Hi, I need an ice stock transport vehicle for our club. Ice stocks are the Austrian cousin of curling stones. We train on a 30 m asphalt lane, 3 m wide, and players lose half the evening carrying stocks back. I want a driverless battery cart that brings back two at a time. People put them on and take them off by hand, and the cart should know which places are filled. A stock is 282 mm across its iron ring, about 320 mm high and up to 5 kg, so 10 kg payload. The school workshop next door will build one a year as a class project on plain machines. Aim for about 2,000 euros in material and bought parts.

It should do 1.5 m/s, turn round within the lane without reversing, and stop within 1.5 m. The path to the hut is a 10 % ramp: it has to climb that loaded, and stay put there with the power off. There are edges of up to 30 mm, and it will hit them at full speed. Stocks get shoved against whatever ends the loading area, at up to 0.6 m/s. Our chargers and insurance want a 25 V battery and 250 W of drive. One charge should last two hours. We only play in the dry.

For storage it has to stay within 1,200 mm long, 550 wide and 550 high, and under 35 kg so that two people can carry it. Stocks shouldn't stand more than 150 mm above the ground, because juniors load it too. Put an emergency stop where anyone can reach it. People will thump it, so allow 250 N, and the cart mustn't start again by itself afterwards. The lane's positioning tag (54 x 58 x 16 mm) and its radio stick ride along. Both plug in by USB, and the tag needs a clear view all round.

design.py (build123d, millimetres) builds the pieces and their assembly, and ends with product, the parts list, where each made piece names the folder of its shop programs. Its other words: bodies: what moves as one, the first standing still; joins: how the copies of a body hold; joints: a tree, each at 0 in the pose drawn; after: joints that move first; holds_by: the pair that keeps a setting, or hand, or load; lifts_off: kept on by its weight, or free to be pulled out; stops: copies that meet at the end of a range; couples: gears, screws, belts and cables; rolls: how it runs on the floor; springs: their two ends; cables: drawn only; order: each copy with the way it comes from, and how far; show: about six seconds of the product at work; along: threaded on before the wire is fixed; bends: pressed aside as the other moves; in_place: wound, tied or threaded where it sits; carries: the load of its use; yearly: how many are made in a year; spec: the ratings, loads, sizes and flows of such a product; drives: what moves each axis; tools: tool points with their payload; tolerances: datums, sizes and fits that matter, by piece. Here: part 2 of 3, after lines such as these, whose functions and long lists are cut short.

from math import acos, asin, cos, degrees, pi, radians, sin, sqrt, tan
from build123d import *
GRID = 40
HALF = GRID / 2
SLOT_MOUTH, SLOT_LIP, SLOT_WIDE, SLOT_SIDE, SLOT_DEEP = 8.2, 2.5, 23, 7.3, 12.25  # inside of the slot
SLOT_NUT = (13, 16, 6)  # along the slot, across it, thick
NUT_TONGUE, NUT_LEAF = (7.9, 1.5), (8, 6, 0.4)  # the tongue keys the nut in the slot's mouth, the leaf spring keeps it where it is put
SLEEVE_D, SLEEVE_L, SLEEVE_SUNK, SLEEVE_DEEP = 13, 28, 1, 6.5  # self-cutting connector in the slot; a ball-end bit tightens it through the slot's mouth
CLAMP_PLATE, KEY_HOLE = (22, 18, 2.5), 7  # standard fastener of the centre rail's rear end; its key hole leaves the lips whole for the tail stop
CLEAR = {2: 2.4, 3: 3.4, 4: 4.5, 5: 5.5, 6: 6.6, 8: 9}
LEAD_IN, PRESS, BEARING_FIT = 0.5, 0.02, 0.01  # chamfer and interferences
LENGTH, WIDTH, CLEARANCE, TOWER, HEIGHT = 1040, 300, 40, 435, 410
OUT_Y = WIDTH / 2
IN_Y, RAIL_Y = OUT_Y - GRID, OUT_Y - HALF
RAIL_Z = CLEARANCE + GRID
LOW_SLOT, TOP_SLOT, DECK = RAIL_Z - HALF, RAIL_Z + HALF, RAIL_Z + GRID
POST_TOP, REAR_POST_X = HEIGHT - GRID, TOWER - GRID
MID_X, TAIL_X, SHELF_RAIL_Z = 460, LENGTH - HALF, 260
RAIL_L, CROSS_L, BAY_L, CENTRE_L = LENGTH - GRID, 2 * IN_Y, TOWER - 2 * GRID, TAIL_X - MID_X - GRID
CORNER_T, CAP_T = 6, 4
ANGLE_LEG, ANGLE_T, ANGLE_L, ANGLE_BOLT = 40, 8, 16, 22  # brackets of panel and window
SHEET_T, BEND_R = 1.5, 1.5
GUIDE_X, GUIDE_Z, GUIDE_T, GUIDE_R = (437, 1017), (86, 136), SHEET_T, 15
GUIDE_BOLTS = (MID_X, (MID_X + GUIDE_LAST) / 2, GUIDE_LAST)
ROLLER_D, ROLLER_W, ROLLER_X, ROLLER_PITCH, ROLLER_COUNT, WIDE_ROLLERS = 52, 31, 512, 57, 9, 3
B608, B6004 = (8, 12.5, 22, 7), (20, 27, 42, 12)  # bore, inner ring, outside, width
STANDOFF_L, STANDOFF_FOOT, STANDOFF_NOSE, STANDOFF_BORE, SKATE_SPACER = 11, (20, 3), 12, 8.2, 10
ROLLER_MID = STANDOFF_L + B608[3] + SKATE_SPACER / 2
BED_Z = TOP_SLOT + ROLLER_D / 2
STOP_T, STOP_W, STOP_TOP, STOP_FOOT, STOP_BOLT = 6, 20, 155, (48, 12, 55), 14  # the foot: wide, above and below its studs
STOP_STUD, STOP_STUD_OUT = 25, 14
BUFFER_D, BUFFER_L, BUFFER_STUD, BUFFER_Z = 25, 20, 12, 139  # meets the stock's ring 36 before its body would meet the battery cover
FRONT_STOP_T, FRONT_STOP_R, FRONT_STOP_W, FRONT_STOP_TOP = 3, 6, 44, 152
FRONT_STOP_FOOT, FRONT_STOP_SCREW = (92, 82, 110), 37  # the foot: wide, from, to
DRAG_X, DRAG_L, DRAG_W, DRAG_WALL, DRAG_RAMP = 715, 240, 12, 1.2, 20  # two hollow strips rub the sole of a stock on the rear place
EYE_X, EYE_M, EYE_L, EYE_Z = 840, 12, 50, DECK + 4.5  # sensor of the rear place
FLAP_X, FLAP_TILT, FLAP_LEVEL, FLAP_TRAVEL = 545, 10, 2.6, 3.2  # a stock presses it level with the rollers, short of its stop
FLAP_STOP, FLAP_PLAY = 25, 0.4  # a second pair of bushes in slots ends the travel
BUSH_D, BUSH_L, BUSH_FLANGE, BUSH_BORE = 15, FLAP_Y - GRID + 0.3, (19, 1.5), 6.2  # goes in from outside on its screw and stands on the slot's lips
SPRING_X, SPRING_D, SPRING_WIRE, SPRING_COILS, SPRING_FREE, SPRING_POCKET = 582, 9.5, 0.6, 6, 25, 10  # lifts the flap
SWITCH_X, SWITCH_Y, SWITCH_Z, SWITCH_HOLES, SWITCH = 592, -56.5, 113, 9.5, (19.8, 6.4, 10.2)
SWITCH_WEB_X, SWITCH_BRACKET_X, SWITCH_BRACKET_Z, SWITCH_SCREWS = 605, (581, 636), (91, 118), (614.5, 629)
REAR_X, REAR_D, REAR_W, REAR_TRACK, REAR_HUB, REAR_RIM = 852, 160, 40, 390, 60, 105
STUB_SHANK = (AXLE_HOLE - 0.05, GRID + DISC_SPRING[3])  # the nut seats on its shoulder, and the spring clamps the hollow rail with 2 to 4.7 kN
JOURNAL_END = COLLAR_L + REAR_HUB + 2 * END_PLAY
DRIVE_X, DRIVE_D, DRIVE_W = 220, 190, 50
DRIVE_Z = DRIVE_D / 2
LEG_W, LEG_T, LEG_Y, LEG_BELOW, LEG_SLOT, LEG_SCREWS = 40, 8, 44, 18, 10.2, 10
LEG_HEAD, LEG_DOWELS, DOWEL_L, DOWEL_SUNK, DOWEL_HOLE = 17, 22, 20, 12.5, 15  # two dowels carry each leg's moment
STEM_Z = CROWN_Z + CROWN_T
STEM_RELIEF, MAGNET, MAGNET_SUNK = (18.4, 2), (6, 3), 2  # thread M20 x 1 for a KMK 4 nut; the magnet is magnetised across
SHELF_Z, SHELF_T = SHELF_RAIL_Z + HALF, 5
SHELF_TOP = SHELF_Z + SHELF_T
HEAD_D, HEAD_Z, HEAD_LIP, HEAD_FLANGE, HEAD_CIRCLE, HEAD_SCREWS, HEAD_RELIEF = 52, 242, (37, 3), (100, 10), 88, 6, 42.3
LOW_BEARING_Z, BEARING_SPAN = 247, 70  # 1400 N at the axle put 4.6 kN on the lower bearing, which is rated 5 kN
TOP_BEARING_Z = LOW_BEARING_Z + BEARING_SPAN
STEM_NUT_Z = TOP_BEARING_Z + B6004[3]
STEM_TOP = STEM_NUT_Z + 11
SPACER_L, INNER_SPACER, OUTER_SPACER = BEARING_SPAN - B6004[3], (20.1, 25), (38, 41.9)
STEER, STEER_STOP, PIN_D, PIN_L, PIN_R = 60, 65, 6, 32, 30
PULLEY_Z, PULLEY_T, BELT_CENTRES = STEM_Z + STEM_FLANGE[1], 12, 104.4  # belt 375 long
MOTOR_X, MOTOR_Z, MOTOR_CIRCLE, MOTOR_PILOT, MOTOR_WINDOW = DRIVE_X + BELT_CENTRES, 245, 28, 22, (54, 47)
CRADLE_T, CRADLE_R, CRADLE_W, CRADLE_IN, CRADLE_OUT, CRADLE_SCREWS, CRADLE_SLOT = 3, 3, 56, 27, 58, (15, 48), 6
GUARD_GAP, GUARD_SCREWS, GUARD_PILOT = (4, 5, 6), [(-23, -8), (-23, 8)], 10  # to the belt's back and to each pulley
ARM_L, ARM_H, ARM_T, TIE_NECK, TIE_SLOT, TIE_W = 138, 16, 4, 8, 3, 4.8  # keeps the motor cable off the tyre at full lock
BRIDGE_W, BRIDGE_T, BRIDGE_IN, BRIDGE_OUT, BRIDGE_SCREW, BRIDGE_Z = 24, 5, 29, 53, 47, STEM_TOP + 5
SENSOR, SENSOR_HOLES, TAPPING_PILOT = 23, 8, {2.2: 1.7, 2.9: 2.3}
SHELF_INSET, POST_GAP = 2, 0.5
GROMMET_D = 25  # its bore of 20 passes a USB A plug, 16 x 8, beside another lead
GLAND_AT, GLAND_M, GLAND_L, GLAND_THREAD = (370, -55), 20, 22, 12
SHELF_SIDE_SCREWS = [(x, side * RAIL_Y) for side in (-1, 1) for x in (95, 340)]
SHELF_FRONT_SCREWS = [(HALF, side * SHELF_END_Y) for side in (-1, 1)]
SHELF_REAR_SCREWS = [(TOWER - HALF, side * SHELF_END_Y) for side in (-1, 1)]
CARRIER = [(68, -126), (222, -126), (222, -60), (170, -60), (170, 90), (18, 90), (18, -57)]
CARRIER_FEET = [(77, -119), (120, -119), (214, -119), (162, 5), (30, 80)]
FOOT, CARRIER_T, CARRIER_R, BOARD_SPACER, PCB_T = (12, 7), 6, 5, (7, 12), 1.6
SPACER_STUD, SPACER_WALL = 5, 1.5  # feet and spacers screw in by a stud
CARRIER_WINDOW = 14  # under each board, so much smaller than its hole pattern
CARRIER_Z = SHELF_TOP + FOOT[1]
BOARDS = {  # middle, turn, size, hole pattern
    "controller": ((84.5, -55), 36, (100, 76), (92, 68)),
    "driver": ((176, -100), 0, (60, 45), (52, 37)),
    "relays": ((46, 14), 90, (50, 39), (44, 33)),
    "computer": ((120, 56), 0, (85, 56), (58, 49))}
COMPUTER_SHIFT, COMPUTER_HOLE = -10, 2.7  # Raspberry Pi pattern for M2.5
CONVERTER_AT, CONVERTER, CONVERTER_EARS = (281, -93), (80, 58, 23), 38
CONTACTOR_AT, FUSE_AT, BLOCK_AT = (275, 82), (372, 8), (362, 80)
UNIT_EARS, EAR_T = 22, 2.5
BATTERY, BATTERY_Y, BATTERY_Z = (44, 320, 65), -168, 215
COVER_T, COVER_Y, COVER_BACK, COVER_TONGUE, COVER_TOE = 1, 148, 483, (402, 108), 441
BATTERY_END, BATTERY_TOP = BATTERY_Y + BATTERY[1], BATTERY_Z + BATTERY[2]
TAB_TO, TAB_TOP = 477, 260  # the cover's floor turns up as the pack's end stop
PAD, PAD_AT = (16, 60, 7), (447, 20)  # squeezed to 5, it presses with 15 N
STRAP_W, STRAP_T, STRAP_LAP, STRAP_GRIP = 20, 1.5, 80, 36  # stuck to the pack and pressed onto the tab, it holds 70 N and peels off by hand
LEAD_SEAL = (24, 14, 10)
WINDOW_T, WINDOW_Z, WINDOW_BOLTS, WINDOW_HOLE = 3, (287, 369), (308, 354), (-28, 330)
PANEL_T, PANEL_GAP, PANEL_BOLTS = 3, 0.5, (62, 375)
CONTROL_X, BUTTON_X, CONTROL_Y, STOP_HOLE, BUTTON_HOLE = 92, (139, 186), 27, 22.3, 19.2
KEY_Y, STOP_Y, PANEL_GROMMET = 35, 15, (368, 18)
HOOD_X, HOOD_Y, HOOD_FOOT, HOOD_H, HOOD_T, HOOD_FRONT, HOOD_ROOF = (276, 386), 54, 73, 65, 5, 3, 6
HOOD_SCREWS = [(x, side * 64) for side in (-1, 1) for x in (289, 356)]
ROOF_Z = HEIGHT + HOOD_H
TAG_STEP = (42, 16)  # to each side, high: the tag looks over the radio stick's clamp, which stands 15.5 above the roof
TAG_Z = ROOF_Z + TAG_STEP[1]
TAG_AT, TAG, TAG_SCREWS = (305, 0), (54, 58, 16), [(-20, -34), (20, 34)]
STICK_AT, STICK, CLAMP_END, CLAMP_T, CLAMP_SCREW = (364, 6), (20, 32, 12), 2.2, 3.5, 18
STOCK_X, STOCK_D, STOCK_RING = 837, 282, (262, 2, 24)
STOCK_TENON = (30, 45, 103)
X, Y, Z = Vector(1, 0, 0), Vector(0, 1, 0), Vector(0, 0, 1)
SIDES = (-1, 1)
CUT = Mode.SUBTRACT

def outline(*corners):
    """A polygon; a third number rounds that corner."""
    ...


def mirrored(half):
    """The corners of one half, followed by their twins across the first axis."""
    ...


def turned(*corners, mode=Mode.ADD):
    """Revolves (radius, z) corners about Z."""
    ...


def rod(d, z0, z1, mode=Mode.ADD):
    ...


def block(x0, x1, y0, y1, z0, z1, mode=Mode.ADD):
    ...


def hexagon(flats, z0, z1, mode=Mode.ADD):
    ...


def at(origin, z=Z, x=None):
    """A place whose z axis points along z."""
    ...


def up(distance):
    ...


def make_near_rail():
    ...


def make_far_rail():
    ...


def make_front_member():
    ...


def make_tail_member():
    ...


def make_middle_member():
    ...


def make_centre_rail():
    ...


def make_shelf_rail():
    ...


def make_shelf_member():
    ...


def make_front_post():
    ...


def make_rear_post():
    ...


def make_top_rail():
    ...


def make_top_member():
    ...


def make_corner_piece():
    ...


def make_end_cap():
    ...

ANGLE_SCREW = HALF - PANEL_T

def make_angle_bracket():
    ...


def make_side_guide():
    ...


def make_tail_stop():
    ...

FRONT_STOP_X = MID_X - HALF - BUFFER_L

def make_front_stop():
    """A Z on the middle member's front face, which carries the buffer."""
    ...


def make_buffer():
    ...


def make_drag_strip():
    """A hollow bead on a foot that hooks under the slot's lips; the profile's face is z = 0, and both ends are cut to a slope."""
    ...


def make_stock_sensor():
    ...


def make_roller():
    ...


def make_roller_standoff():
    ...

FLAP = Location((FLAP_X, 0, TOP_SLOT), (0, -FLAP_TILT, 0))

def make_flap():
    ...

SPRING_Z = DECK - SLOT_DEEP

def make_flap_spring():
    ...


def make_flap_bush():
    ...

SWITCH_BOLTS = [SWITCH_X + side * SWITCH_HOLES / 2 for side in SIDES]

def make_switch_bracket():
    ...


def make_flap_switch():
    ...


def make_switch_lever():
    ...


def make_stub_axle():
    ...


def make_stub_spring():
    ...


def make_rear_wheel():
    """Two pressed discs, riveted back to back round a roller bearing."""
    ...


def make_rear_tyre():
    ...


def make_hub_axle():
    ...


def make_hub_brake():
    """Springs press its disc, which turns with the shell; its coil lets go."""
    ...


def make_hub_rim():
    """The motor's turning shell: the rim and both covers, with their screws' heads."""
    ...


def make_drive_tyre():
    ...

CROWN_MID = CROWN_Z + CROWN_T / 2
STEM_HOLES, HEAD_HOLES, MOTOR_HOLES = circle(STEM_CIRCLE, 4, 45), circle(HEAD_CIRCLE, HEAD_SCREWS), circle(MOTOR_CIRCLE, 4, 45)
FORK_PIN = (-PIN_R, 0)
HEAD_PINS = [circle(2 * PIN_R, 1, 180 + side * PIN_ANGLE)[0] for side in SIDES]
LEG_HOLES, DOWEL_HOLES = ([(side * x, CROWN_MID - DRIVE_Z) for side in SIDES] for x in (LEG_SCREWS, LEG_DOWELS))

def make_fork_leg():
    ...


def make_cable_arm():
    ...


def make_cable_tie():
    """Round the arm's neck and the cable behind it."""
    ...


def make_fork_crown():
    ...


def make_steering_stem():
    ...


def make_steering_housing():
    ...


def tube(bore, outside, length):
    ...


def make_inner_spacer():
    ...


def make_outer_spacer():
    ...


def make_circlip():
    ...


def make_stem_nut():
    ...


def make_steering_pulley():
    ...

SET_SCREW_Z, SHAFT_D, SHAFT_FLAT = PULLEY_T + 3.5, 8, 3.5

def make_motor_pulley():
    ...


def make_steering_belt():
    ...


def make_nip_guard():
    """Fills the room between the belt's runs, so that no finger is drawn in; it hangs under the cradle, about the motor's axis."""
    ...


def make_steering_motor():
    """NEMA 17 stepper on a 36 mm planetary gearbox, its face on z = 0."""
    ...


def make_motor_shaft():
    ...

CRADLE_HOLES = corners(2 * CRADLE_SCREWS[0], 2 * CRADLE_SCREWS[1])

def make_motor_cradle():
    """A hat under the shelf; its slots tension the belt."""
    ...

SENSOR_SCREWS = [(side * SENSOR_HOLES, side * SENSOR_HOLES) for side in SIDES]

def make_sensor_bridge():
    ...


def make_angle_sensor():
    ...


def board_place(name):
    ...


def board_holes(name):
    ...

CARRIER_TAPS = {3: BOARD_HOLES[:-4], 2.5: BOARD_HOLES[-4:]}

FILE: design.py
UNIT_SCREWS = [(CONVERTER_AT[0], CONVERTER_AT[1] + side * CONVERTER_EARS) for side in SIDES] + [
    (x, y + side * UNIT_EARS) for x, y in (CONTACTOR_AT, FUSE_AT, BLOCK_AT) for side in SIDES]
BRIDGE_SCREWS = [(DRIVE_X, side * BRIDGE_SCREW) for side in SIDES]
SHELF_TAPS = {3: CARRIER_FEET, 4: UNIT_SCREWS + BRIDGE_SCREWS + [(MOTOR_X + x, y) for x, y in CRADLE_HOLES]}


def shelf_blank():
    front, rear, side, post = GRID + POST_GAP, REAR_POST_X - POST_GAP, OUT_Y - SHELF_INSET, IN_Y - POST_GAP
    with BuildSketch() as blank:
        add(outline(*mirrored([(SHELF_INSET, post, 2), (front, post, 1), (front, side, 2), (rear, side, 2), (rear, post, 1), (TOWER - SHELF_INSET, post, 2)])))
        with Locations(*SHELF_SIDE_SCREWS, *SHELF_FRONT_SCREWS, *SHELF_REAR_SCREWS, *[(DRIVE_X + x, y) for x, y in HEAD_HOLES]):
            Circle(CLEAR[6] / 2, mode=CUT)
        with Locations((DRIVE_X, 0)):
            Circle((HEAD_D + 0.3) / 2, mode=CUT)
        with Locations((MOTOR_X, 0)):
            RectangleRounded(*MOTOR_WINDOW, 4, mode=CUT)
        with Locations(GLAND_AT):
            Circle((GLAND_M + 0.5) / 2, mode=CUT)
    return blank.sketch


def make_shelf():
    with BuildPart() as shelf:
        extrude(shelf_blank(), SHELF_T)
        for size, places in SHELF_TAPS.items():
            with Locations(*places):
                Hole(size / 2)
    return shelf.part


def carrier_blank():
    with BuildSketch() as blank:
        add(outline(*[(x, y, CARRIER_R) for x, y in CARRIER]))
        for name, (middle, turn, _, pattern) in BOARDS.items():
            with Locations(Location(middle, turn) * Pos(COMPUTER_SHIFT if name == "computer" else 0, 0)):
                RectangleRounded(*[size - CARRIER_WINDOW for size in pattern], CARRIER_R, mode=CUT)
    return blank.sketch


def make_carrier():
    with BuildPart() as carrier:
        extrude(carrier_blank(), CARRIER_T)
        with Locations(*CARRIER_FEET):
            Hole(CLEAR[3] / 2)
        for size, places in CARRIER_TAPS.items():
            with Locations(*[(p.X, p.Y) for p in places]):
                Hole(size / 2)
    return carrier.part


def make_spacer(size, outside, length):
    """A stud below, a thread above."""
    with BuildPart() as spacer:
        rod(outside, 0, length)
        rod(size, -SPACER_STUD, 0)
        rod(size, SPACER_WALL, length, CUT)
    return spacer.part


BOARD_R, BOARD_HOLE = 2, 3.2


def bare_board(name, hole=BOARD_HOLE):
    with BuildSketch() as board:
        RectangleRounded(*BOARDS[name][2], BOARD_R)
        with Locations(*board_holes(name)):
            Circle(hole / 2, mode=CUT)
    return board.sketch


def make_controller_board():
    with BuildPart() as board:
        extrude(bare_board("controller"), PCB_T)
    return board.part


def make_drive_controller():
    with BuildPart() as driver:
        extrude(bare_board("driver"), PCB_T)
        block(-20, 12, -20, 12, PCB_T, 6)
        with Locations(*[(x, 0) for x in range(-19, 12, 5)]):
            block(-0.8, 0.8, -20, 12, 6, 22)
        with Locations((-12, 17.5), (2, 17.5)):
            rod(9, PCB_T, 18)
        block(-29, -23, -8, 8, PCB_T, 9)
        block(9, 21, 15.5, 21, PCB_T, 9)
    return driver.part


def make_drive_terminals():
    with BuildPart() as terminals:
        block(17, 27, -14, 14, PCB_T, 15)
        with Locations(*[(22, 5.5 * k) for k in range(-2, 3)]):
            rod(3.6, 13.5, 15, CUT)
    return terminals.part


def make_relay_board():
    with BuildPart() as board:
        extrude(bare_board("relays"), PCB_T)
        for side in SIDES:
            block(side * 1, side * 16.5, -11, 8, PCB_T, 17)
            block(side * 1, side * 16.5, -19, -12, PCB_T, 11)
        block(-5, 5, 14, 18, PCB_T, 8)
    return board.part


USB_PORTS = (-19, -1)
HEADER_POWER, HEADER_SERIAL = (-31.6, 25.8), (-24, 25.8)  # pins 4 and 10 of the 40-pin Raspberry Pi header, counted from the end away from the USB ports


def make_computer():
    with BuildPart() as computer:
        extrude(bare_board("computer", COMPUTER_HOLE), PCB_T)
        for y in USB_PORTS:
            block(27, 44, y - 6.6, y + 6.6, PCB_T, 17.6)
        block(23.5, 44, 10, 25.5, PCB_T, 15)
        block(-16, -1, -7, 8, PCB_T, 10)
        block(-35.4, 15.4, 22, 27, PCB_T, 10)
    return computer.part


def make_converter():
    length, width, high = CONVERTER
    with BuildPart() as converter:
        block(-length / 2, length / 2, -width / 2, width / 2, 0, high)
        for side in SIDES:
            with Locations(*[(0, 6 * k, high) for k in range(-4, 5)]):
                block(side * 17, side * length / 2, -1.6, 1.6, -3, 0, CUT)
            with Locations(*[(0, way * width / 2, z) for way in SIDES for z in (4.5, 9, 13.5, 18)]):
                block(side * 17, side * length / 2, -2, 2, -1.2, 1.2, CUT)
        block(-17, 17, -CONVERTER_EARS - 7, CONVERTER_EARS + 7, 0, EAR_T)
        with Locations(*[(0, side * CONVERTER_EARS) for side in SIDES]):
            Hole(CLEAR[4] / 2)
    return converter.part


def eared_unit(length, width, high):
    """A screw-down unit with an ear at each end."""
    with BuildPart() as unit:
        block(-length / 2, length / 2, -width / 2, width / 2, 0, high)
        fillet(unit.edges().filter_by(Axis.Z), 2)
        with BuildSketch():
            SlotCenterToCenter(2 * UNIT_EARS, 10, rotation=90)
            with Locations(*[(0, side * UNIT_EARS) for side in SIDES]):
                Circle(CLEAR[4] / 2, mode=CUT)
        extrude(amount=EAR_T)
    return unit.part


def make_contactor():
    return eared_unit(28, 28, 30)


def make_fuse_holder():
    return eared_unit(16, 32, 22)


def make_distribution_block():
    return eared_unit(26, 32, 18)


def make_gland():
    """Its body hangs under the shelf."""
    with BuildPart() as gland:
        hexagon(24, -4, 0)
        turned((0, -GLAND_L), (11.5, -GLAND_L, 4), (11.5, -4), (GLAND_M / 2, -4), (GLAND_M / 2, GLAND_THREAD), (0, GLAND_THREAD))
        hexagon(24, -16, -9)
        Hole(13 / 2)
    return gland.part


def make_grommet():
    r, wall = GROMMET_D / 2, PANEL_T
    with BuildPart() as ring:
        turned((r - 2.5, -1.5, 0.7), (r + 0.8, -1.5, 1), (r + 0.8, 0), (r, 0), (r, wall), (r + 2, wall), (r + 2, wall + 1.5, 1), (r - 2.5, wall + 1.5, 0.7))
    return ring.part


def make_battery():
    with BuildPart() as battery:
        Box(*BATTERY, align=Align.MIN)
        fillet(battery.edges(), 3)
    return battery.part


def make_lead_seal():
    """White potting where the leads leave the pack, about the upper corner of its near end."""
    wide, deep, high = LEAD_SEAL
    with BuildPart() as seal:
        block(0, wide, -2, deep, -high, 2)
        fillet(seal.edges(), 1.5)
        with Locations((0, 0, -BATTERY[2])):
            add(make_battery(), mode=CUT)
    return seal.part


def make_battery_pad():
    """Its near end is skived, so that the pack slides under it."""
    wide, long, thick = PAD
    with BuildPart() as pad:
        extrude(Plane.YZ * outline((-long / 2, 0), (-long / 2, -2), (12 - long / 2, -thick), (long / 2, -thick), (long / 2, 0)), wide / 2, both=True)
    return pad.part


def make_battery_strap():
    """Along the pack's top and down the tab, about the pack's far upper edge."""
    inside, low = COVER_T + STRAP_T, TAB_TOP - 2 - STRAP_GRIP - BATTERY_TOP
    with BuildPart() as strap:
        extrude(Plane.YZ * outline((-STRAP_LAP, 0), (inside, 0, 3), (inside, low), (inside + STRAP_T, low), (inside + STRAP_T, STRAP_T, 3 + STRAP_T), (-STRAP_LAP, STRAP_T)), STRAP_W / 2, both=True)
    return strap.part


def make_strap_patch():
    with BuildPart() as patch:
        block(-STRAP_W / 2, STRAP_W / 2, 0, STRAP_T, -STRAP_GRIP, 0)
    return patch.part


def make_lead_tie():
    with BuildPart() as tie:
        rod(10, -1.3, 1.3)
        block(4, 9, -2.2, 2.2, -2, 2)
        Hole(4)
    return tie.part


def make_battery_plug():
    with BuildPart() as plug:
        block(-8, 8, -4, 4, -16, 4)
        block(-7, 7, -3.5, 3.5, 4, 18)
        block(-8.5, 8.5, -4.5, 4.5, -18, -12)
        chamfer(plug.edges().filter_by(Axis.Z), 1.2)
    return plug.part


def cover_section(front):
    """Top, back and floor; the top reaches forward to front."""
    t, big, top = COVER_T, BEND_R + COVER_T, SHELF_TOP
    return outline((front, top), (COVER_BACK - t, top, BEND_R), (COVER_BACK - t, BATTERY_Z, BEND_R), (COVER_TOE, BATTERY_Z), (COVER_TOE, BATTERY_Z - t),
                   (COVER_BACK, BATTERY_Z - t, big), (COVER_BACK, top + t, big), (front, top + t))


def make_battery_cover():
    t, big, top = COVER_T, BEND_R + COVER_T, SHELF_TOP
    with BuildPart() as cover:
        extrude(Plane.XZ * cover_section(COVER_TONGUE[0]), COVER_Y, both=True)
        for side in SIDES:
            block(COVER_TONGUE[0], TOWER + 2, side * COVER_TONGUE[1], side * COVER_Y, top, top + t, CUT)
        extrude(Plane.YZ.offset(COVER_TOE) * outline((COVER_Y, BATTERY_Z), (BATTERY_END, BATTERY_Z, BEND_R), (BATTERY_END, TAB_TOP), (BATTERY_END + t, TAB_TOP),
                                                     (BATTERY_END + t, BATTERY_Z - t, big), (COVER_Y, BATTERY_Z - t)), TAB_TO - COVER_TOE, dir=X)
        with Locations(*SHELF_REAR_SCREWS):
            Hole(CLEAR[6] / 2)
    return cover.part


def window_blank():
    half = IN_Y - 1
    with BuildSketch() as blank:
        add(outline((-half, WINDOW_Z[0], 3), (half, WINDOW_Z[0], 3), (half, WINDOW_Z[1], 3), (-half, WINDOW_Z[1], 3)))
        with Locations(*[(side * (IN_Y - ANGLE_BOLT), z) for side in SIDES for z in WINDOW_BOLTS]):
            Circle(CLEAR[8] / 2, mode=CUT)
        with Locations(WINDOW_HOLE):
            Circle(GROMMET_D / 2, mode=CUT)
    return blank.sketch


def make_window():
    with BuildPart() as window:
        extrude(window_blank(), WINDOW_T)
    return window.part


# ---------------------------------------------------------------- Panel and hood
BUTTONS = [(x, side * CONTROL_Y) for side in SIDES for x in BUTTON_X]
KEY_AT, STOP_AT = (CONTROL_X, -KEY_Y), (CONTROL_X, STOP_Y)
PANEL_HOLES = [(x, side * (IN_Y - ANGLE_BOLT)) for side in SIDES for x in PANEL_BOLTS]


def panel_blank():
    with BuildSketch() as blank:
        with Locations((TOWER / 2, 0)):
            RectangleRounded(BAY_L - 2 * PANEL_GAP, CROSS_L - 2 * PANEL_GAP, 1)
        for d, places in ((CLEAR[8], PANEL_HOLES), (CLEAR[5], HOOD_SCREWS),
                          (BUTTON_HOLE, [*BUTTONS, KEY_AT]), (STOP_HOLE, [STOP_AT]), (GROMMET_D, [PANEL_GROMMET])):
            with Locations(*places):
                Circle(d / 2, mode=CUT)
    return blank.sketch


def make_panel():
    with BuildPart() as panel:
        extrude(panel_blank(), PANEL_T)
    return panel.part


def make_push_button():
    with BuildPart() as button:
        turned((0, 1.4), (7, 1.4), (7, 0.8), (7.6, 0.8), (7.6, 1.8), (9.5, 1.8), (11, 0.5), (11, 0), (9.5, 0), (9.5, -16), (8, -16), (8, -30), (0, -30))
    return button.part


def make_stop_button():
    with BuildPart() as mushroom:
        turned((0, 11), (15, 11), (15, 22), (19.5, 22), (19.5, 25, 1.5), (16.5, 27, 4), (0, 27))
    return mushroom.part


def make_stop_switch():
    with BuildPart() as switch:
        turned((0, 11), (14.5, 11), (14.5, 0), (11, 0), (11, -16), (10, -16), (10, -42), (0, -42))
    return switch.part


def make_key_switch():
    with BuildPart() as switch:
        turned((0, 5), (8, 5, 1), (11, 1), (11, 0), (9.5, 0), (9.5, -16), (8, -16), (8, -34), (0, -34))
    return switch.part


def make_key():
    with BuildPart() as key:
        with BuildSketch(Plane.YZ):
            with Locations((0, 8)):
                Rectangle(8, 6)
            with Locations((0, 19)):
                Circle(10)
        extrude(amount=1, both=True)
        with Locations(at((5, 4, 15.8), (0.45, -0.9, 0), (0.9, 0.45, 0))):
            Torus(10, 0.8)
        with BuildSketch(Plane((15, 9, 6.5), x_dir=(0.7, 0.7, -0.18), z_dir=(0.127, 0.127, 0.984))):
            Circle(9)
            Rectangle(24, 7, align=(Align.MIN, Align.CENTER))
        extrude(amount=2)
    return key.part


ROOF_SCREWS = [(TAG_AT[0] + x, TAG_AT[1] + y) for x, y in TAG_SCREWS] + [(STICK_AT[0] + side * CLAMP_SCREW, STICK_AT[1]) for side in SIDES]


def make_hood():
    t, (front, rear) = HOOD_T, HOOD_X
    outer = [(0, HOOD_FOOT), (t, HOOD_FOOT, 1), (t, HOOD_Y, 1), (HOOD_H, HOOD_Y, 6)]
    with BuildPart() as hood:
        extrude(Plane.YZ.offset(front) * outline(*[(c[1], c[0], *c[2:]) for c in mirrored(outer)]), rear - front)
        extrude(Plane.YZ.offset(front + HOOD_FRONT) * outline((t - HOOD_Y, 0), (HOOD_Y - t, 0), (HOOD_Y - t, HOOD_H - HOOD_ROOF, 2), (t - HOOD_Y, HOOD_H - HOOD_ROOF, 2)), rear - front, mode=CUT)
        extrude(Plane.YZ.offset(front) * outline((-TAG_STEP[0], HOOD_H), (TAG_STEP[0], HOOD_H), (TAG_STEP[0], HOOD_H + TAG_STEP[1], 2), (-TAG_STEP[0], HOOD_H + TAG_STEP[1], 2)), 2 * (TAG_AT[0] - front))
        with Locations(*HOOD_SCREWS):
            Hole(CLEAR[5] / 2)
        with Locations(*ROOF_SCREWS):
            Hole(TAPPING_PILOT[2.9] / 2)
    return hood.part


TAG_PLUG_X, TAG_PLUG_Z = 10, 7


def make_position_tag():
    length, width, high = TAG
    with BuildPart() as tag:
        block(-length / 2, length / 2, -width / 2, width / 2, 0, high)
        chamfer(tag.edges().group_by(Axis.Z)[-1], 1)
        block(-length / 2, length / 2, -39, 39, 0, CLAMP_T)
        with Locations(*TAG_SCREWS):
            Hole(CLEAR[3] / 2)
        with Locations(*[(17, side * 20) for side in SIDES]):
            rod(6, high - 3, high, CUT)
        with Locations((TAG_PLUG_X, -width / 2, TAG_PLUG_Z + 1)):
            block(-3.5, 3.5, 0, 5, -1, 1, CUT)
    return tag.part


def make_tag_plug():
    with BuildPart() as plug:
        block(-3.5, 3.5, 0, 5, -1 - PRESS, 1 + PRESS)
        extrude(outline((-6, 0), (-6, -17, 2), (-2.5, -20), (-2.5, -26), (2.5, -26), (2.5, -20), (6, -17, 2), (6, 0)), 3.5, both=True)
    return plug.part


def make_radio_stick():
    width, length, high = STICK
    with BuildPart() as stick:
        block(-width / 2, width / 2, -length / 2, length / 2, 0, high)
        fillet(stick.edges().filter_by(Axis.Y), 2)
        block(-6, 6, -length / 2 - 11 - CLAMP_END, -length / 2, high / 2 - 2.25, high / 2 + 2.25)
    return stick.part


def make_stick_socket():
    with BuildPart() as socket:
        extrude(outline((-10, 0), (-10, -26, 4), (-3.5, -35), (-3.5, -43), (3.5, -43), (3.5, -35), (10, -26, 4), (10, 0)), 5.5, both=True)
        block(-6, 6, -11, 0, PRESS - 2.25, 2.25 - PRESS, CUT)
    return socket.part


def make_stick_clamp():
    side, high, t = STICK[0] / 2 + 0.2, STICK[2], CLAMP_T
    half, pocket = [(0, CLAMP_SCREW + 5), (t, CLAMP_SCREW + 5), (t, side + 3), (high + t, side + 3, 1)], STICK[1] / 2 + 0.2
    with BuildPart() as clamp:
        extrude(Plane.XZ * outline(*[(c[1], c[0], *c[2:]) for c in mirrored(half)]), STICK[1] / 2 + CLAMP_END, both=True)
        block(-side, side, -pocket, pocket, 0, high + 0.2, CUT)
        block(-7, 7, -STICK[1], 0, 0, high - 2, CUT)
        with Locations(*[(way * CLAMP_SCREW, 0) for way in SIDES]):
            Hole(CLEAR[3] / 2)
    return clamp.part


# ---------------------------------------------------------------- The ice stock, from its sole
STOCK_BEADS = [((131, 28), 0), ((119, 43), 1.6), ((114, 49), 0.9), ((100, 61), 0.8), ((97, 63), 0.7), ((92, 67.5), 0.9), ((78, 76), -1.2), ((73, 80.5), 0.9),
               ((67, 84.5), 0.9), ((52, 94), -1.4), ((48, 97), 0.8), ((42, 99.5), 0.8), ((31.5, 103), -0.4)]
STOCK_GROOVES = [(119, 43), (114, 49), (100, 61), (97, 63), (92, 67.5), (78, 76), (73, 80.5), (67, 84.5), (52, 94), (48, 97), (42, 99.5)]
HANDLE_BEADS = [((31.5, 121), 0), ((29, 122), 0), ((29, 130), 1), ((28.5, 142), 1.6), ((26, 153), 2.6), ((23, 174), 4.2), ((12.5, 197), -2.6)]
HANDLE_GRIP = [(0, 197, 12.5, 12.5), (-2, 236, 12.8, 12.5), (-5.5, 268, 15, 13.5), (-10.5, 289, 18, 15), (-18.5, 310, 21.5, 17)]


def beaded(start, beads):
    """A turned wooden shape: each bead bulges, or is hollow, by its height."""
    with BuildSketch(Plane.XZ) as profile:
        with BuildLine():
            Line((0, start[1]), start)
            last = start
            for point, height in beads:
                SagittaArc(last, point, -height) if height else Line(last, point)
                last = point
            Polyline(last, (0, last[1]), (0, start[1]))
        make_face()
    return profile.sketch


def make_stock_body():
    with BuildPart() as body:
        revolve(beaded((STOCK_RING[0] / 2, 0), STOCK_BEADS), Axis.Z)
        for radius, z in STOCK_GROOVES:
            turned((radius - 0.6, z - 0.8), (radius + 2, z + 0.6), (radius + 0.2, z + 2), mode=CUT)
        rod(*STOCK_TENON, CUT)
    return body.part


def make_stock_ring():
    bore, low, high = STOCK_RING
    with BuildPart() as ring:
        turned((bore / 2, low), (STOCK_D / 2, low, 1), (STOCK_D / 2, high - 1, 2), (bore / 2, high))
    return ring.part


def make_stock_handle():
    with BuildPart() as handle:
        for k, (x, z, long, short) in enumerate(HANDLE_GRIP):
            with BuildSketch(Plane.XY.offset(z).rotated((0, -2 * k, 0)).shift_origin((0, 0, z))):
                with Locations((x, 0)):
                    Ellipse(long, short)
        loft()
        revolve(beaded(STOCK_BEADS[-1][0], HANDLE_BEADS), Axis.Z)
        rod(*STOCK_TENON)
        with Locations((HANDLE_GRIP[-1][0] + 4, 0, HANDLE_GRIP[-1][1])):
            rod(2, -4, 9)
    return handle.part


# ---------------------------------------------------------------- Standard parts
CAP_HEADS = {2: (3.8, 2, 1.5), 2.5: (4.5, 2.5, 2), 3: (5.5, 3, 2.5), 4: (7, 4, 3), 5: (8.5, 5, 4), 6: (10, 6, 5), 8: (13, 8, 6)}  # ISO 4762
BUTTON_HEADS = {3: (5.7, 1.65, 2), 4: (7.6, 2.2, 2.5), 6: (10.5, 3.3, 4), 8: (14, 4.4, 5)}  # ISO 7380
HEX_HEADS = {5: (8, 3.5), 6: (10, 4), 8: (13, 5.3)}  # ISO 4017
NUTS = {2: (4, 1.6), 5: (8, 4.7), 6: (10, 5.2), 12: (18, 10.8), 19: (22, 4), 20: (26, 6), 22: (27, 5)}  # ISO 4032 and panel nuts
NYLON_RINGS = {5: (7.5, 1.5), 6: (9.4, 1.8), 12: (16.9, 3.6)}  # ISO 7040
EYE_NUT = (17, 4)
PAN_HEADS = {2.2: (4.2, 1.83), 2.9: (5.5, 2.4)}
WASHER_4, WASHER_6, WASHER_8, WASHER_12 = (4.3, 9, 0.8), (6.4, 12, 1.6), (8.4, 24, 2), (13, 24, 2.5)


def shank(d, length):
    tip = min(0.12 * d, 0.6)
    return [(0, -length), (d / 2 - tip, -length), (d / 2, tip - length), (d / 2, 0)]


def make_cap_screw(d, length):
    head, high, key = CAP_HEADS[d]
    with BuildPart() as screw:
        turned(*shank(d, length), (head / 2, 0), (head / 2, 0.9 * high), (0.45 * head, high), (0, high))
        hexagon(key, 0.45 * high, high, CUT)
    return screw.part


def make_button_screw(d, length):
    head, high, key = BUTTON_HEADS[d]
    with BuildPart() as screw:
        turned(*shank(d, length), (head / 2, 0), (head / 2, 0.15 * high), (0.38 * head, high, 0.3 * head), (0, high))
        hexagon(key, 0.4 * high, high, CUT)
    return screw.part


def chamfered_hexagon(flats, high):
    hexagon(flats, 0, high)
    tip, edge = flats / sqrt(3), 0.15 * high
    turned((0, 0), (flats / 2, 0), (tip + 0.1, edge), (tip + 0.1, high - edge), (flats / 2, high), (0, high), mode=Mode.INTERSECT)


def make_hex_bolt(d, length):
    with BuildPart() as bolt:
        chamfered_hexagon(*HEX_HEADS[d])
        turned(*shank(d, length), (0, 0))
    return bolt.part


def make_nut(d, nylon=False, size=None):
    flats, high = size or NUTS[d]
    with BuildPart() as nut:
        chamfered_hexagon(flats, high)
        if nylon:
            ring, rise = NYLON_RINGS[d]
            turned((0, high), (ring / 2, high), (ring / 2, high + rise, 0.36 * rise), (0, high + rise))
        Hole(d / 2)
    return nut.part


def make_tapping_screw(d, length):
    head, high = PAN_HEADS[d]
    with BuildPart() as screw:
        turned((0, -length), (0.1 * d, -length), (d / 2, 0.8 * d - length), (d / 2, 0), (head / 2, 0), (head / 2, high, 0.45 * high), (0, high))
        with PolarLocations(0, 2, 0, 180):
            block(-0.27 * head, 0.27 * head, -0.3, 0.3, high / 2, high, CUT)
    return screw.part


def make_set_screw(d, length):
    with BuildPart() as screw:
        turned(*shank(d, length), (0, 0))
        hexagon(d / 2, -d / 2, 0, CUT)
    return screw.part


def make_slot_nut(d, spring=True):
    """For slot 8; the profile's face is z = 0."""
    (length, width, thick), (reach, leaf, strip) = SLOT_NUT, NUT_LEAF
    top, low, tongue, end = -SLOT_LIP, -SLOT_LIP - thick, NUT_TONGUE[0] / 2, length / 2
    half = [(top + NUT_TONGUE[1], tongue), (top, tongue), (top, width / 2), (low + 2, width / 2), (low, width / 2 - 2)]
    with BuildPart() as nut:
        extrude(Plane.YZ * outline(*[(y, z) for z, y in mirrored(half)]), end, both=True)
        if spring:
            extrude(Plane.XZ * outline((end - 1, low), (end, low), (end + reach - 2, -SLOT_DEEP), (end + reach, -SLOT_DEEP), (end + reach, strip - SLOT_DEEP),
                                       (end + reach - 2, strip - SLOT_DEEP), (end, low + strip), (end - 1, low + strip)), leaf / 2, both=True)
        Hole(d / 2)
    return nut.part


def make_clamp_plate():
    with BuildPart() as plate:
        Box(*CLAMP_PLATE, align=(Align.CENTER, Align.CENTER, Align.MIN))
        Hole(8.2 / 2)
    return plate.part


def make_connector_sleeve():
    with BuildPart() as sleeve:
        rod(SLEEVE_D, SLEEVE_SUNK, SLEEVE_SUNK + SLEEVE_L)
        Hole(6.2 / 2)
    return sleeve.part


def make_inner_ring(bearing):
    return tube(bearing[0], bearing[1], bearing[3])


def make_outer_ring(bearing):
    """With its seals, which lie a little below the faces."""
    _, inner, outside, width = bearing
    race = (outside + inner) / 4 + 0.5
    with BuildPart() as ring:
        turned((inner / 2 + 0.05, 0.3), (race, 0.3), (race, 0), (outside / 2, 0), (outside / 2, width), (race, width), (race, width - 0.3), (inner / 2 + 0.05, width - 0.3))
    return ring.part


def make_pin(d, length, edge):
    with BuildPart() as pin:
        rod(d, 0, length)
        chamfer(pin.edges().filter_by(GeomType.CIRCLE), edge)
    return pin.part


# ---------------------------------------------------------------- Places
# A fastener's place lies on the face that it bears on, z out of the work; a slot nut's lies on the profile, x along the slot.
lengthwise = lambda x, y, z: at((x, y, z), X, Y)
crosswise = lambda x, z: at((x, -IN_Y, z), Y, -X)
TOWER_CORNERS = [Location((x, y, 0), (0, 0, turn)) for x, y, turn in ((GRID, -IN_Y, 180), (GRID, IN_Y, 90), (REAR_POST_X, -IN_Y, -90), (REAR_POST_X, IN_Y, 0))]
CORNER_SCREWS = [corner * up(POST_TOP) * seat for seats in ([at((CORNER_T, HALF, HALF), X), at((HALF, CORNER_T, HALF), Y)], [at((HALF, HALF, CORNER_T))])
                 for corner in TOWER_CORNERS for seat in seats]
RAIL_ENDS, SHELF_END = (CLEARANCE + SLEEVE_DEEP, DECK - SLEEVE_DEEP), SHELF_RAIL_Z - HALF + SLEEVE_DEEP
CONNECTORS = {  # the bar whose slot carries them: z points into that bar
    "Near rail-1": [at((GRID, -RAIL_Y, z), X, Z) for z in RAIL_ENDS],
    "Far rail-1": [at((GRID, RAIL_Y, z), X, Z) for z in RAIL_ENDS],
    "Front member-1": [at((HALF, side * IN_Y, z), Y * -side, Z) for side in SIDES for z in RAIL_ENDS],
    **{f"Rear post-{k}": [at((REAR_POST_X + SLEEVE_DEEP, side * RAIL_Y, DECK), Z, X)] for k, side in enumerate(SIDES, 1)},
    **{f"Shelf rail-{k}": [at((GRID, side * RAIL_Y, SHELF_END), X, Z), at((REAR_POST_X, side * RAIL_Y, SHELF_END), -X, Z)] for k, side in enumerate(SIDES, 1)},
    **{f"Shelf member-{k}": [at((x, side * IN_Y, SHELF_END), Y * -side, Z) for side in SIDES] for k, x in enumerate((HALF, TOWER - HALF), 1)}}
CONNECTOR_PLACES = [place for places in CONNECTORS.values() for place in places]
ROLLERS = [at((ROLLER_X + k * ROLLER_PITCH, side * IN_Y, TOP_SLOT), Y * -side) if k < WIDE_ROLLERS else at((ROLLER_X + k * ROLLER_PITCH, side * GRID, TOP_SLOT), Y * side)
           for side in SIDES for k in range(ROLLER_COUNT)]
ROLLER_BEARINGS = [place * up(z) for place in ROLLERS for z in (STANDOFF_L, ROLLER_MID + SKATE_SPACER / 2)]
GUIDE_PLACES = [at((x, side * OUT_Y, TOP_SLOT), Y * side) for side in SIDES for x in GUIDE_BOLTS]
MEMBER_BOLTS, SLOT_BOLTS = GUIDE_PLACES[::3], [place for k, place in enumerate(GUIDE_PLACES) if k % 3]
CENTRE_PLACES = [at((LENGTH - GRID + SLOT_LIP, side * HALF, TOP_SLOT), X, Y) for side in SIDES]
STOP_PLACES = [at((LENGTH, side * STOP_BOLT, TOP_SLOT), X, Y * side) for side in SIDES]
FRONT_STOP_PLACES = [at((MID_X - HALF, side * FRONT_STOP_SCREW, TOP_SLOT), -X, Y * side) for side in SIDES]
FLAP_BUSHES = [at((x, side * GRID, TOP_SLOT), Y * side) for side in SIDES for x in (FLAP_X, FLAP_X + FLAP_STOP)]
BRACKET_SCREWS = [at((x, -GRID, TOP_SLOT), -Y, X * side) for x, side in zip(SWITCH_SCREWS, SIDES)]
STUBS = [at((REAR_X, side * OUT_Y, RAIL_Z), Y * side) for side in SIDES]
REAR_WHEELS = [stub * up(REAR_TRACK / 2 - OUT_Y) for stub in STUBS]

STUB_ENDS = [place for stub in STUBS for place in (stub * up(-STUB_SHANK[1]) * Rot(180, 0, 0), stub * up(JOURNAL_END))]
HUB = at((DRIVE_X, 0, DRIVE_Z), -Y, X)
HUB_SIDES = [HUB, HUB * Rot(180, 0, 0)]
STEM = Location((DRIVE_X, 0, 0))
MOTOR = Location((MOTOR_X, 0, MOTOR_Z))
CRADLE_PLACES = [at((MOTOR_X + x, y, SHELF_Z - CRADLE_T), -Z) for x, y in CRADLE_HOLES]
SHELF_PLACES = [at((x, y, SHELF_Z), Z, X) for x, y in SHELF_SIDE_SCREWS] + [at((x, y, SHELF_Z), Z, Y) for x, y in SHELF_FRONT_SCREWS + SHELF_REAR_SCREWS]
SHELF_SEATS = [place * up(SHELF_T + (COVER_T if k > 5 else 0)) for k, place in enumerate(SHELF_PLACES)]
ANGLES = [at((x, side * IN_Y, HEIGHT - PANEL_T), X * -side, -Z) for side in SIDES for x in PANEL_BOLTS] + [
    at((TOWER - WINDOW_T, side * IN_Y, z), Z * side, -X) for side in SIDES for z in WINDOW_BOLTS]
ANGLE_SEATS = [angle * at((ANGLE_SCREW, 0, 0), Y, Z) for angle in ANGLES]
PANEL_SWITCHES = [*BUTTONS, KEY_AT]
ARM = at((DRIVE_X, -LEG_Y - LEG_T, CROWN_MID), -Y, X)
TIE = ARM * Pos(ARM_L - TIE_NECK / 2, 0) * Rot(0, 0, 90)
SWITCH_PLACE = Location((SWITCH_X, SWITCH_Y, SWITCH_Z))
STOCK = Location((STOCK_X, 0, BED_Z))
TAG_PLUG = Location((TAG_AT[0] + TAG_PLUG_X, -TAG[1] / 2, TAG_Z + TAG_PLUG_Z + 1))
STICK_SOCKET = Location((STICK_AT[0], STICK_AT[1] - STICK[1] / 2 - CLAMP_END, ROOF_Z + STICK[2] / 2))
BATTERY_X = TOWER + 1
STRAP_X = TAB_TO - STRAP_W / 2
LEAD_TIES = [at((489, -92, 292), (0, 1, 0.1)), at((391, -28, 430), Y)]
BATTERY_PLUG = at((473, -56, 305), (0.45, -0.6, -0.66), (0.8, 0.6, 0))

if __name__ == "__main__":
    nut_6, nut_8, cap_8x45, button_6x16 = make_slot_nut(6), make_slot_nut(8), make_cap_screw(8, 45), make_button_screw(6, 16)
    front_post, rear_post, top_rail, top_member, shelf_rail, shelf_member = make_front_post(), make_rear_post(), make_top_rail(), make_top_member(), make_shelf_rail(), make_shelf_member()
    corner_piece, corner_screw, sleeve, connector_screw, end_cap = make_corner_piece(), make_button_screw(8, 25), make_connector_sleeve(), make_cap_screw(6, 40), make_end_cap()
    connector_nut, clamp_plate, button_8x20, stop_stud, stop_nut = make_slot_nut(6, spring=False), make_clamp_plate(), make_button_screw(8, 20), make_set_screw(6, STOP_STUD), make_nut(6)
    guide, washer_8, long_bolt, bolt_8x12, drag_strip, eye_nut = make_side_guide(), tube(*WASHER_8), make_hex_bolt(8, 60), make_hex_bolt(8, 12), make_drag_strip(), make_nut(EYE_M, size=EYE_NUT)
    roller, standoff, skate_spacer, inner_608, outer_608 = make_roller(), make_roller_standoff(), tube(8.1, 11, SKATE_SPACER), make_inner_ring(B608), make_outer_ring(B608)
    bush, button_6x12, cap_2x12, nut_2 = make_flap_bush(), make_button_screw(6, 12), make_cap_screw(2, 12), make_nut(2)
    stub, rear_wheel, rear_tyre, washer_12, lock_nut = make_stub_axle(), make_rear_wheel(), make_rear_tyre(), tube(*WASHER_12), make_nut(12, nylon=True)
    stub_spring, dowel, lead_tie = make_stub_spring(), make_pin(PIN_D, DOWEL_L, 0.6), make_lead_tie()
    leg, cap_6x25, cap_5x25, inner_6004, outer_6004, cap_6x16 = make_fork_leg(), make_cap_screw(6, 25), make_cap_screw(5, 25), make_inner_ring(B6004), make_outer_ring(B6004), make_cap_screw(6, 16)
    stop_pin, cap_3x8, cap_6x20, washer_4, washer_6 = make_pin(PIN_D, PIN_L, 0.6), make_cap_screw(3, 8), make_cap_screw(6, 20), tube(*WASHER_4), tube(*WASHER_6)
    button_4x8, tapping_2, tapping_3, foot, button_3x10 = make_button_screw(4, 8), make_tapping_screw(2.2, 6.5), make_tapping_screw(2.9, 9.5), make_spacer(3, *FOOT), make_button_screw(3, 10)
    board_spacer, computer_spacer, computer_screw, grommet = make_spacer(3, *BOARD_SPACER), make_spacer(2.5, *BOARD_SPACER), make_cap_screw(2.5, 8), make_grommet()
    angle, push_button, panel_nut, hood_bolt, nut_5 = make_angle_bracket(), make_push_button(), make_nut(19), make_hex_bolt(5, 16), make_nut(5, nylon=True)
    assembly = Compound(children=[
        lengthwise(GRID, -RAIL_Y, RAIL_Z) * make_near_rail(),  # Near rail-1
        lengthwise(GRID, RAIL_Y, RAIL_Z) * make_far_rail(),  # Far rail-1
        crosswise(HALF, RAIL_Z) * make_front_member(),  # Front member-1
        crosswise(TAIL_X, RAIL_Z) * make_tail_member(),  # Tail member-1
        at((MID_X, -IN_Y, TOP_SLOT), Y, Z) * make_middle_member(),  # Middle member-1
        at((MID_X + HALF, 0, TOP_SLOT), X, Z) * make_centre_rail(),  # Centre rail-1
        *[at((TAIL_X, side * (OUT_Y - SLOT_DEEP), z), Y * side) * cap_8x45 for side in SIDES for z in (LOW_SLOT, TOP_SLOT)],  # Tail screw
        *[at((MID_X - HALF + SLOT_DEEP, side * HALF, TOP_SLOT), -X) * cap_8x45 for side in SIDES],  # Centre front screw
        *[place * clamp_plate for place in CENTRE_PLACES],  # Clamp plate
        *[place * up(CLAMP_PLATE[2]) * button_8x20 for place in CENTRE_PLACES],  # Centre rear screw
        *[lengthwise(LENGTH, side * RAIL_Y, RAIL_Z) * end_cap for side in SIDES],  # End cap
        *[corner * up(CLEARANCE) * front_post for corner in TOWER_CORNERS[:2]],  # Front post
        *[corner * up(DECK) * rear_post for corner in TOWER_CORNERS[2:]],  # Rear post
        *[at((x, side * RAIL_Y, SHELF_RAIL_Z), X * -side, Y * -side) * shelf_rail for side, x in zip(SIDES, (GRID, REAR_POST_X))],  # Shelf rail
        *[at((x, side * -IN_Y, SHELF_RAIL_Z), Y * side, X * -side) * shelf_member for side, x in zip(SIDES, (HALF, TOWER - HALF))],  # Shelf member
        *[at((x, side * IN_Y, POST_TOP), X * side, Y * side) * top_rail for side, x in zip(SIDES, (REAR_POST_X, GRID))],  # Top rail
        *[at((x, side * IN_Y, POST_TOP), Y * -side, X * side) * top_member for side, x in zip(SIDES, (GRID, REAR_POST_X))],  # Top member
        *[corner * up(POST_TOP) * corner_piece for corner in TOWER_CORNERS],  # Corner piece
        *[place * corner_screw for place in CORNER_SCREWS],  # Corner screw
        *[place * sleeve for place in CONNECTOR_PLACES],  # Connector sleeve
        *[place * up(SLEEVE_SUNK + SLEEVE_L) * connector_screw for place in CONNECTOR_PLACES],  # Connector screw
        *[place * connector_nut for place in CONNECTOR_PLACES],  # Connector nut
        *[at((0, y, 0), -Y, X) * guide for y in (-OUT_Y, OUT_Y + GUIDE_T)],  # Side guide
        *[place * up(GUIDE_T) * washer_8 for place in GUIDE_PLACES],  # Guide washer
        *[place * up(GUIDE_T + WASHER_8[2]) * long_bolt for place in MEMBER_BOLTS],  # Member bolt
        *[place * up(GUIDE_T + WASHER_8[2]) * bolt_8x12 for place in SLOT_BOLTS],  # Guide bolt
        *[place * nut_8 for place in SLOT_BOLTS],  # Guide nut
        at((LENGTH, 0, TOP_SLOT), X, Z) * make_tail_stop(),  # Tail stop-1
        *[place * up(STOP_STUD_OUT) * stop_stud for place in STOP_PLACES],  # Tail stop bolt
        *[place * up(STOP_T) * stop_nut for place in STOP_PLACES],  # Tail stud nut
        *[place * nut_6 for place in STOP_PLACES],  # Tail stop nut
        Location() * make_front_stop(),  # Front stop-1
        *[place * up(FRONT_STOP_T) * button_6x12 for place in FRONT_STOP_PLACES],  # Front stop screw
        *[place * nut_6 for place in FRONT_STOP_PLACES],  # Front stop nut
        at((FRONT_STOP_X, 0, BUFFER_Z), X) * make_buffer(),  # Buffer-1
        at((FRONT_STOP_X - FRONT_STOP_T, 0, BUFFER_Z), -X) * make_nut(6, nylon=True),  # Buffer nut-1
        *[Location((DRAG_X, side * HALF, DECK)) * drag_strip for side in SIDES],  # Drag strip
        Location((EYE_X, 0, EYE_Z)) * make_stock_sensor(),  # Stock sensor-1
        *[at((EYE_X, 0, TOP_SLOT + side * HALF), Z * side) * eye_nut for side in SIDES],  # Stock sensor nut
        *[place * up(ROLLER_MID) * roller for place in ROLLERS],  # Roller
        *[place * outer_608 for place in ROLLER_BEARINGS],  # Roller bearing outer
        *[place * inner_608 for place in ROLLER_BEARINGS],  # Roller bearing inner
        *[place * up(ROLLER_MID - SKATE_SPACER / 2) * skate_spacer for place in ROLLERS],  # Roller spacer
        *[place * standoff for place in ROLLERS],  # Roller standoff
        *[place * up(2 * ROLLER_MID - STANDOFF_L) * cap_8x45 for place in ROLLERS],  # Roller screw
        *[place * nut_8 for place in ROLLERS],  # Roller nut
        FLAP * make_flap(),  # Flap-1
        Location((SPRING_X, -HALF, SPRING_Z)) * make_flap_spring(),  # Flap spring-1
        *[place * up(BUSH_L + BUSH_FLANGE[1]) * Rot(180, 0, 0) * bush for place in FLAP_BUSHES],  # Flap bush
        *[place * up(BUSH_L + BUSH_FLANGE[1]) * button_6x16 for place in FLAP_BUSHES],  # Flap screw
        *[place * nut_6 for place in FLAP_BUSHES],  # Flap nut
        Location() * make_switch_bracket(),  # Switch bracket-1
        *[place * up(SHEET_T) * button_6x12 for place in BRACKET_SCREWS],  # Bracket screw
        *[place * nut_6 for place in BRACKET_SCREWS],  # Bracket nut
        SWITCH_PLACE * make_flap_switch(),  # Flap switch-1
        SWITCH_PLACE * make_switch_lever(),  # Switch lever-1
        *[at((x, SWITCH_Y - SHEET_T, SWITCH_Z), -Y) * cap_2x12 for x in SWITCH_BOLTS],  # Switch screw
        *[at((x, SWITCH_Y + SWITCH[1], SWITCH_Z), Y) * nut_2 for x in SWITCH_BOLTS],  # Switch nut
        *[place * stub for place in STUBS],  # Stub axle
        *[place * up(-GRID) * Rot(180, 0, 0) * stub_spring for place in STUBS],  # Stub spring
        *[place * rear_wheel for place in REAR_WHEELS],  # Rear wheel
        *[place * rear_tyre for place in REAR_WHEELS],  # Rear tyre
        *[place * washer_12 for place in STUB_ENDS],  # Stub washer
        *[place * up(WASHER_12[2]) * lock_nut for place in STUB_ENDS],  # Stub nut
        HUB * make_hub_axle(),  # Hub axle-1
        HUB_SIDES[1] * make_hub_brake(),  # Hub brake-1
        HUB * make_hub_rim(),  # Hub rim-1
        HUB * make_drive_tyre(),  # Drive tyre-1
        *[side * up(LEG_Y + LEG_T) * washer_12 for side in HUB_SIDES],  # Axle washer
        *[side * up(LEG_Y + LEG_T + WASHER_12[2]) * lock_nut for side in HUB_SIDES],  # Axle nut
        *[at((DRIVE_X, side * LEG_Y, DRIVE_Z), Y * side, X * -side) * leg for side in SIDES],  # Fork leg
        ARM * make_cable_arm(),  # Cable arm-1
        TIE * make_cable_tie(),  # Cable tie-1
        *[at((DRIVE_X + x, side * (LEG_Y + LEG_T + ARM_T * (side < 0)), CROWN_MID), Y * side) * cap_6x25 for side in SIDES for x, _ in LEG_HOLES],  # Leg screw
        *[at((DRIVE_X + x, side * (LEG_Y - DOWEL_SUNK), CROWN_MID), Y * side) * dowel for side in SIDES for x, _ in DOWEL_HOLES],  # Leg dowel
        STEM * up(CROWN_MID) * make_fork_crown(),  # Fork crown-1
        STEM * up(STEM_Z) * make_steering_stem(),  # Steering stem-1
        STEM * up(PULLEY_Z) * make_steering_pulley(),  # Steering pulley-1
        *[STEM * Pos(x, y, PULLEY_Z + PULLEY_T) * cap_5x25 for x, y in STEM_HOLES],  # Stem screw
        STEM * Pos(*FORK_PIN, PULLEY_Z) * stop_pin,  # Fork pin-1
        *[STEM * Pos(x, y, SHELF_Z - PIN_L) * stop_pin for x, y in HEAD_PINS],  # Stop pin
        STEM * up(HEAD_Z) * make_steering_housing(),  # Steering housing-1
        *[STEM * Pos(x, y, SHELF_TOP) * cap_6x16 for x, y in HEAD_HOLES],  # Housing screw
        *[STEM * up(z) * outer_6004 for z in (LOW_BEARING_Z, TOP_BEARING_Z)],  # Stem bearing outer
        *[STEM * up(z) * inner_6004 for z in (LOW_BEARING_Z, TOP_BEARING_Z)],  # Stem bearing inner
        STEM * up(TOP_BEARING_Z - SPACER_L) * make_inner_spacer(),  # Inner spacer-1
        STEM * up(TOP_BEARING_Z - SPACER_L) * make_outer_spacer(),  # Outer spacer-1
        STEM * up(LOW_BEARING_Z) * make_circlip(),  # Circlip-1
        STEM * up(STEM_NUT_Z) * make_stem_nut(),  # Stem nut-1
        STEM * up(STEM_TOP - MAGNET_SUNK) * make_pin(*MAGNET, 0.2),  # Sensor magnet-1
        STEM * up(SHELF_TOP) * make_sensor_bridge(),  # Sensor bridge-1
        STEM * up(BRIDGE_Z) * make_angle_sensor(),  # Angle sensor-1
        *[STEM * at((x, y, BRIDGE_Z - PCB_T), -Z) * tapping_2 for x, y in SENSOR_SCREWS],  # Sensor screw
        *[Location((x, y, SHELF_TOP + 4)) * button_4x8 for x, y in BRIDGE_SCREWS],  # Bridge screw
        STEM * up(PULLEY_Z + PULLEY_T / 2) * make_steering_belt(),  # Steering belt-1
        MOTOR * make_steering_motor(),  # Steering motor-1
        MOTOR * make_motor_shaft(),  # Motor shaft-1
        Location((MOTOR_X, 0, PULLEY_Z)) * make_motor_pulley(),  # Motor pulley-1
        at((MOTOR_X + SHAFT_FLAT + 5, 0, PULLEY_Z + SET_SCREW_Z), X) * make_set_screw(4, 5),  # Set screw-1
        MOTOR * make_motor_cradle(),  # Motor cradle-1
        *[MOTOR * at((x, y, -CRADLE_T), -Z) * cap_3x8 for x, y in MOTOR_HOLES],  # Motor screw
        MOTOR * up(-CRADLE_T) * make_nip_guard(),  # Nip guard-1
        *[MOTOR * Pos(x, y) * tapping_3 for x, y in GUARD_SCREWS],  # Guard screw
        *[place * washer_4 for place in CRADLE_PLACES],  # Cradle washer
        *[place * up(WASHER_4[2]) * button_4x8 for place in CRADLE_PLACES],  # Cradle screw
        up(SHELF_Z) * make_shelf(),  # Shelf-1
        *[place * nut_6 for place in SHELF_PLACES],  # Shelf nut
        *[place * washer_6 for place in SHELF_SEATS],  # Shelf washer
        *[place * up(WASHER_6[2]) * button_6x16 for place in SHELF_SEATS],  # Shelf screw
        Location((*GLAND_AT, SHELF_Z)) * make_gland(),  # Gland-1
        Location((*GLAND_AT, SHELF_TOP)) * make_nut(GLAND_M),  # Gland nut-1
        up(CARRIER_Z) * make_carrier(),  # Carrier-1
        *[Location((x, y, SHELF_TOP)) * foot for x, y in CARRIER_FEET],  # Carrier foot
        *[Location((x, y, CARRIER_Z + CARRIER_T)) * button_3x10 for x, y in CARRIER_FEET],  # Carrier screw
        *[Location(hole) * up(-BOARD_SPACER[1]) * board_spacer for hole in CARRIER_TAPS[3]],  # Board spacer
        *[Location(hole) * up(-BOARD_SPACER[1]) * computer_spacer for hole in CARRIER_TAPS[2.5]],  # Computer spacer
        *[Location(hole) * up(PCB_T) * cap_3x8 for hole in CARRIER_TAPS[3]],  # Board screw
        *[Location(hole) * up(PCB_T) * computer_screw for hole in CARRIER_TAPS[2.5]],  # Computer screw
        board_place("controller") * make_controller_board(),  # Controller board-1
        board_place("driver") * make_drive_controller(),  # Drive controller-1
        board_place("driver") * make_drive_terminals(),  # Drive terminals-1
        board_place("relays") * make_relay_board(),  # Brake relays-1
        board_place("computer") * make_computer(),  # Computer-1
        Location((*CONVERTER_AT, SHELF_TOP)) * make_converter(),  # Converter-1
        Location((*CONTACTOR_AT, SHELF_TOP)) * make_contactor(),  # Contactor-1
        Location((*FUSE_AT, SHELF_TOP)) * make_fuse_holder(),  # Fuse holder-1
        Location((*BLOCK_AT, SHELF_TOP)) * make_distribution_block(),  # Distribution block-1
        *[Location((x, y, SHELF_TOP + EAR_T)) * button_4x8 for x, y in UNIT_SCREWS],  # Unit screw
        Location() * make_battery_cover(),  # Battery cover-1
        Location((*PAD_AT, SHELF_TOP)) * make_battery_pad(),  # Battery pad-1
        Location((BATTERY_X, BATTERY_Y, BATTERY_Z)) * make_battery(),  # Battery-1
        Location((BATTERY_X, BATTERY_Y, BATTERY_TOP)) * make_lead_seal(),  # Lead seal-1
        Location((STRAP_X, BATTERY_END, BATTERY_TOP)) * make_battery_strap(),  # Battery strap-1
        Location((STRAP_X, BATTERY_END + COVER_T, TAB_TOP - 2)) * make_strap_patch(),  # Strap patch-1
        BATTERY_PLUG * make_battery_plug(),  # Battery plug-1
        *[place * lead_tie for place in LEAD_TIES],  # Lead tie
        *[place * angle for place in ANGLES],  # Angle bracket
        *[place * nut_6 for place in ANGLE_SEATS],  # Angle nut
        *[place * up(ANGLE_T) * washer_6 for place in ANGLE_SEATS],  # Angle washer
        *[place * up(ANGLE_T + WASHER_6[2]) * cap_6x20 for place in ANGLE_SEATS],  # Angle screw
        *[place * at((-PANEL_T, ANGLE_BOLT, 0), -X) * bolt_8x12 for place in ANGLES],  # Panel bolt
        at((TOWER - WINDOW_T, 0, 0), X, Y) * make_window(),  # Window-1
        at((TOWER - WINDOW_T, *WINDOW_HOLE), X) * grommet,  # Grommet-1
        Location((*PANEL_GROMMET, HEIGHT - PANEL_T)) * grommet,  # Grommet-2
        up(HEIGHT - PANEL_T) * make_panel(),  # Panel-1
        *[Location((x, y, HEIGHT)) * push_button for x, y in BUTTONS],  # Push button
        Location((*KEY_AT, HEIGHT)) * make_key_switch(),  # Key switch-1
        Location((*KEY_AT, HEIGHT)) * make_key(),  # Key-1
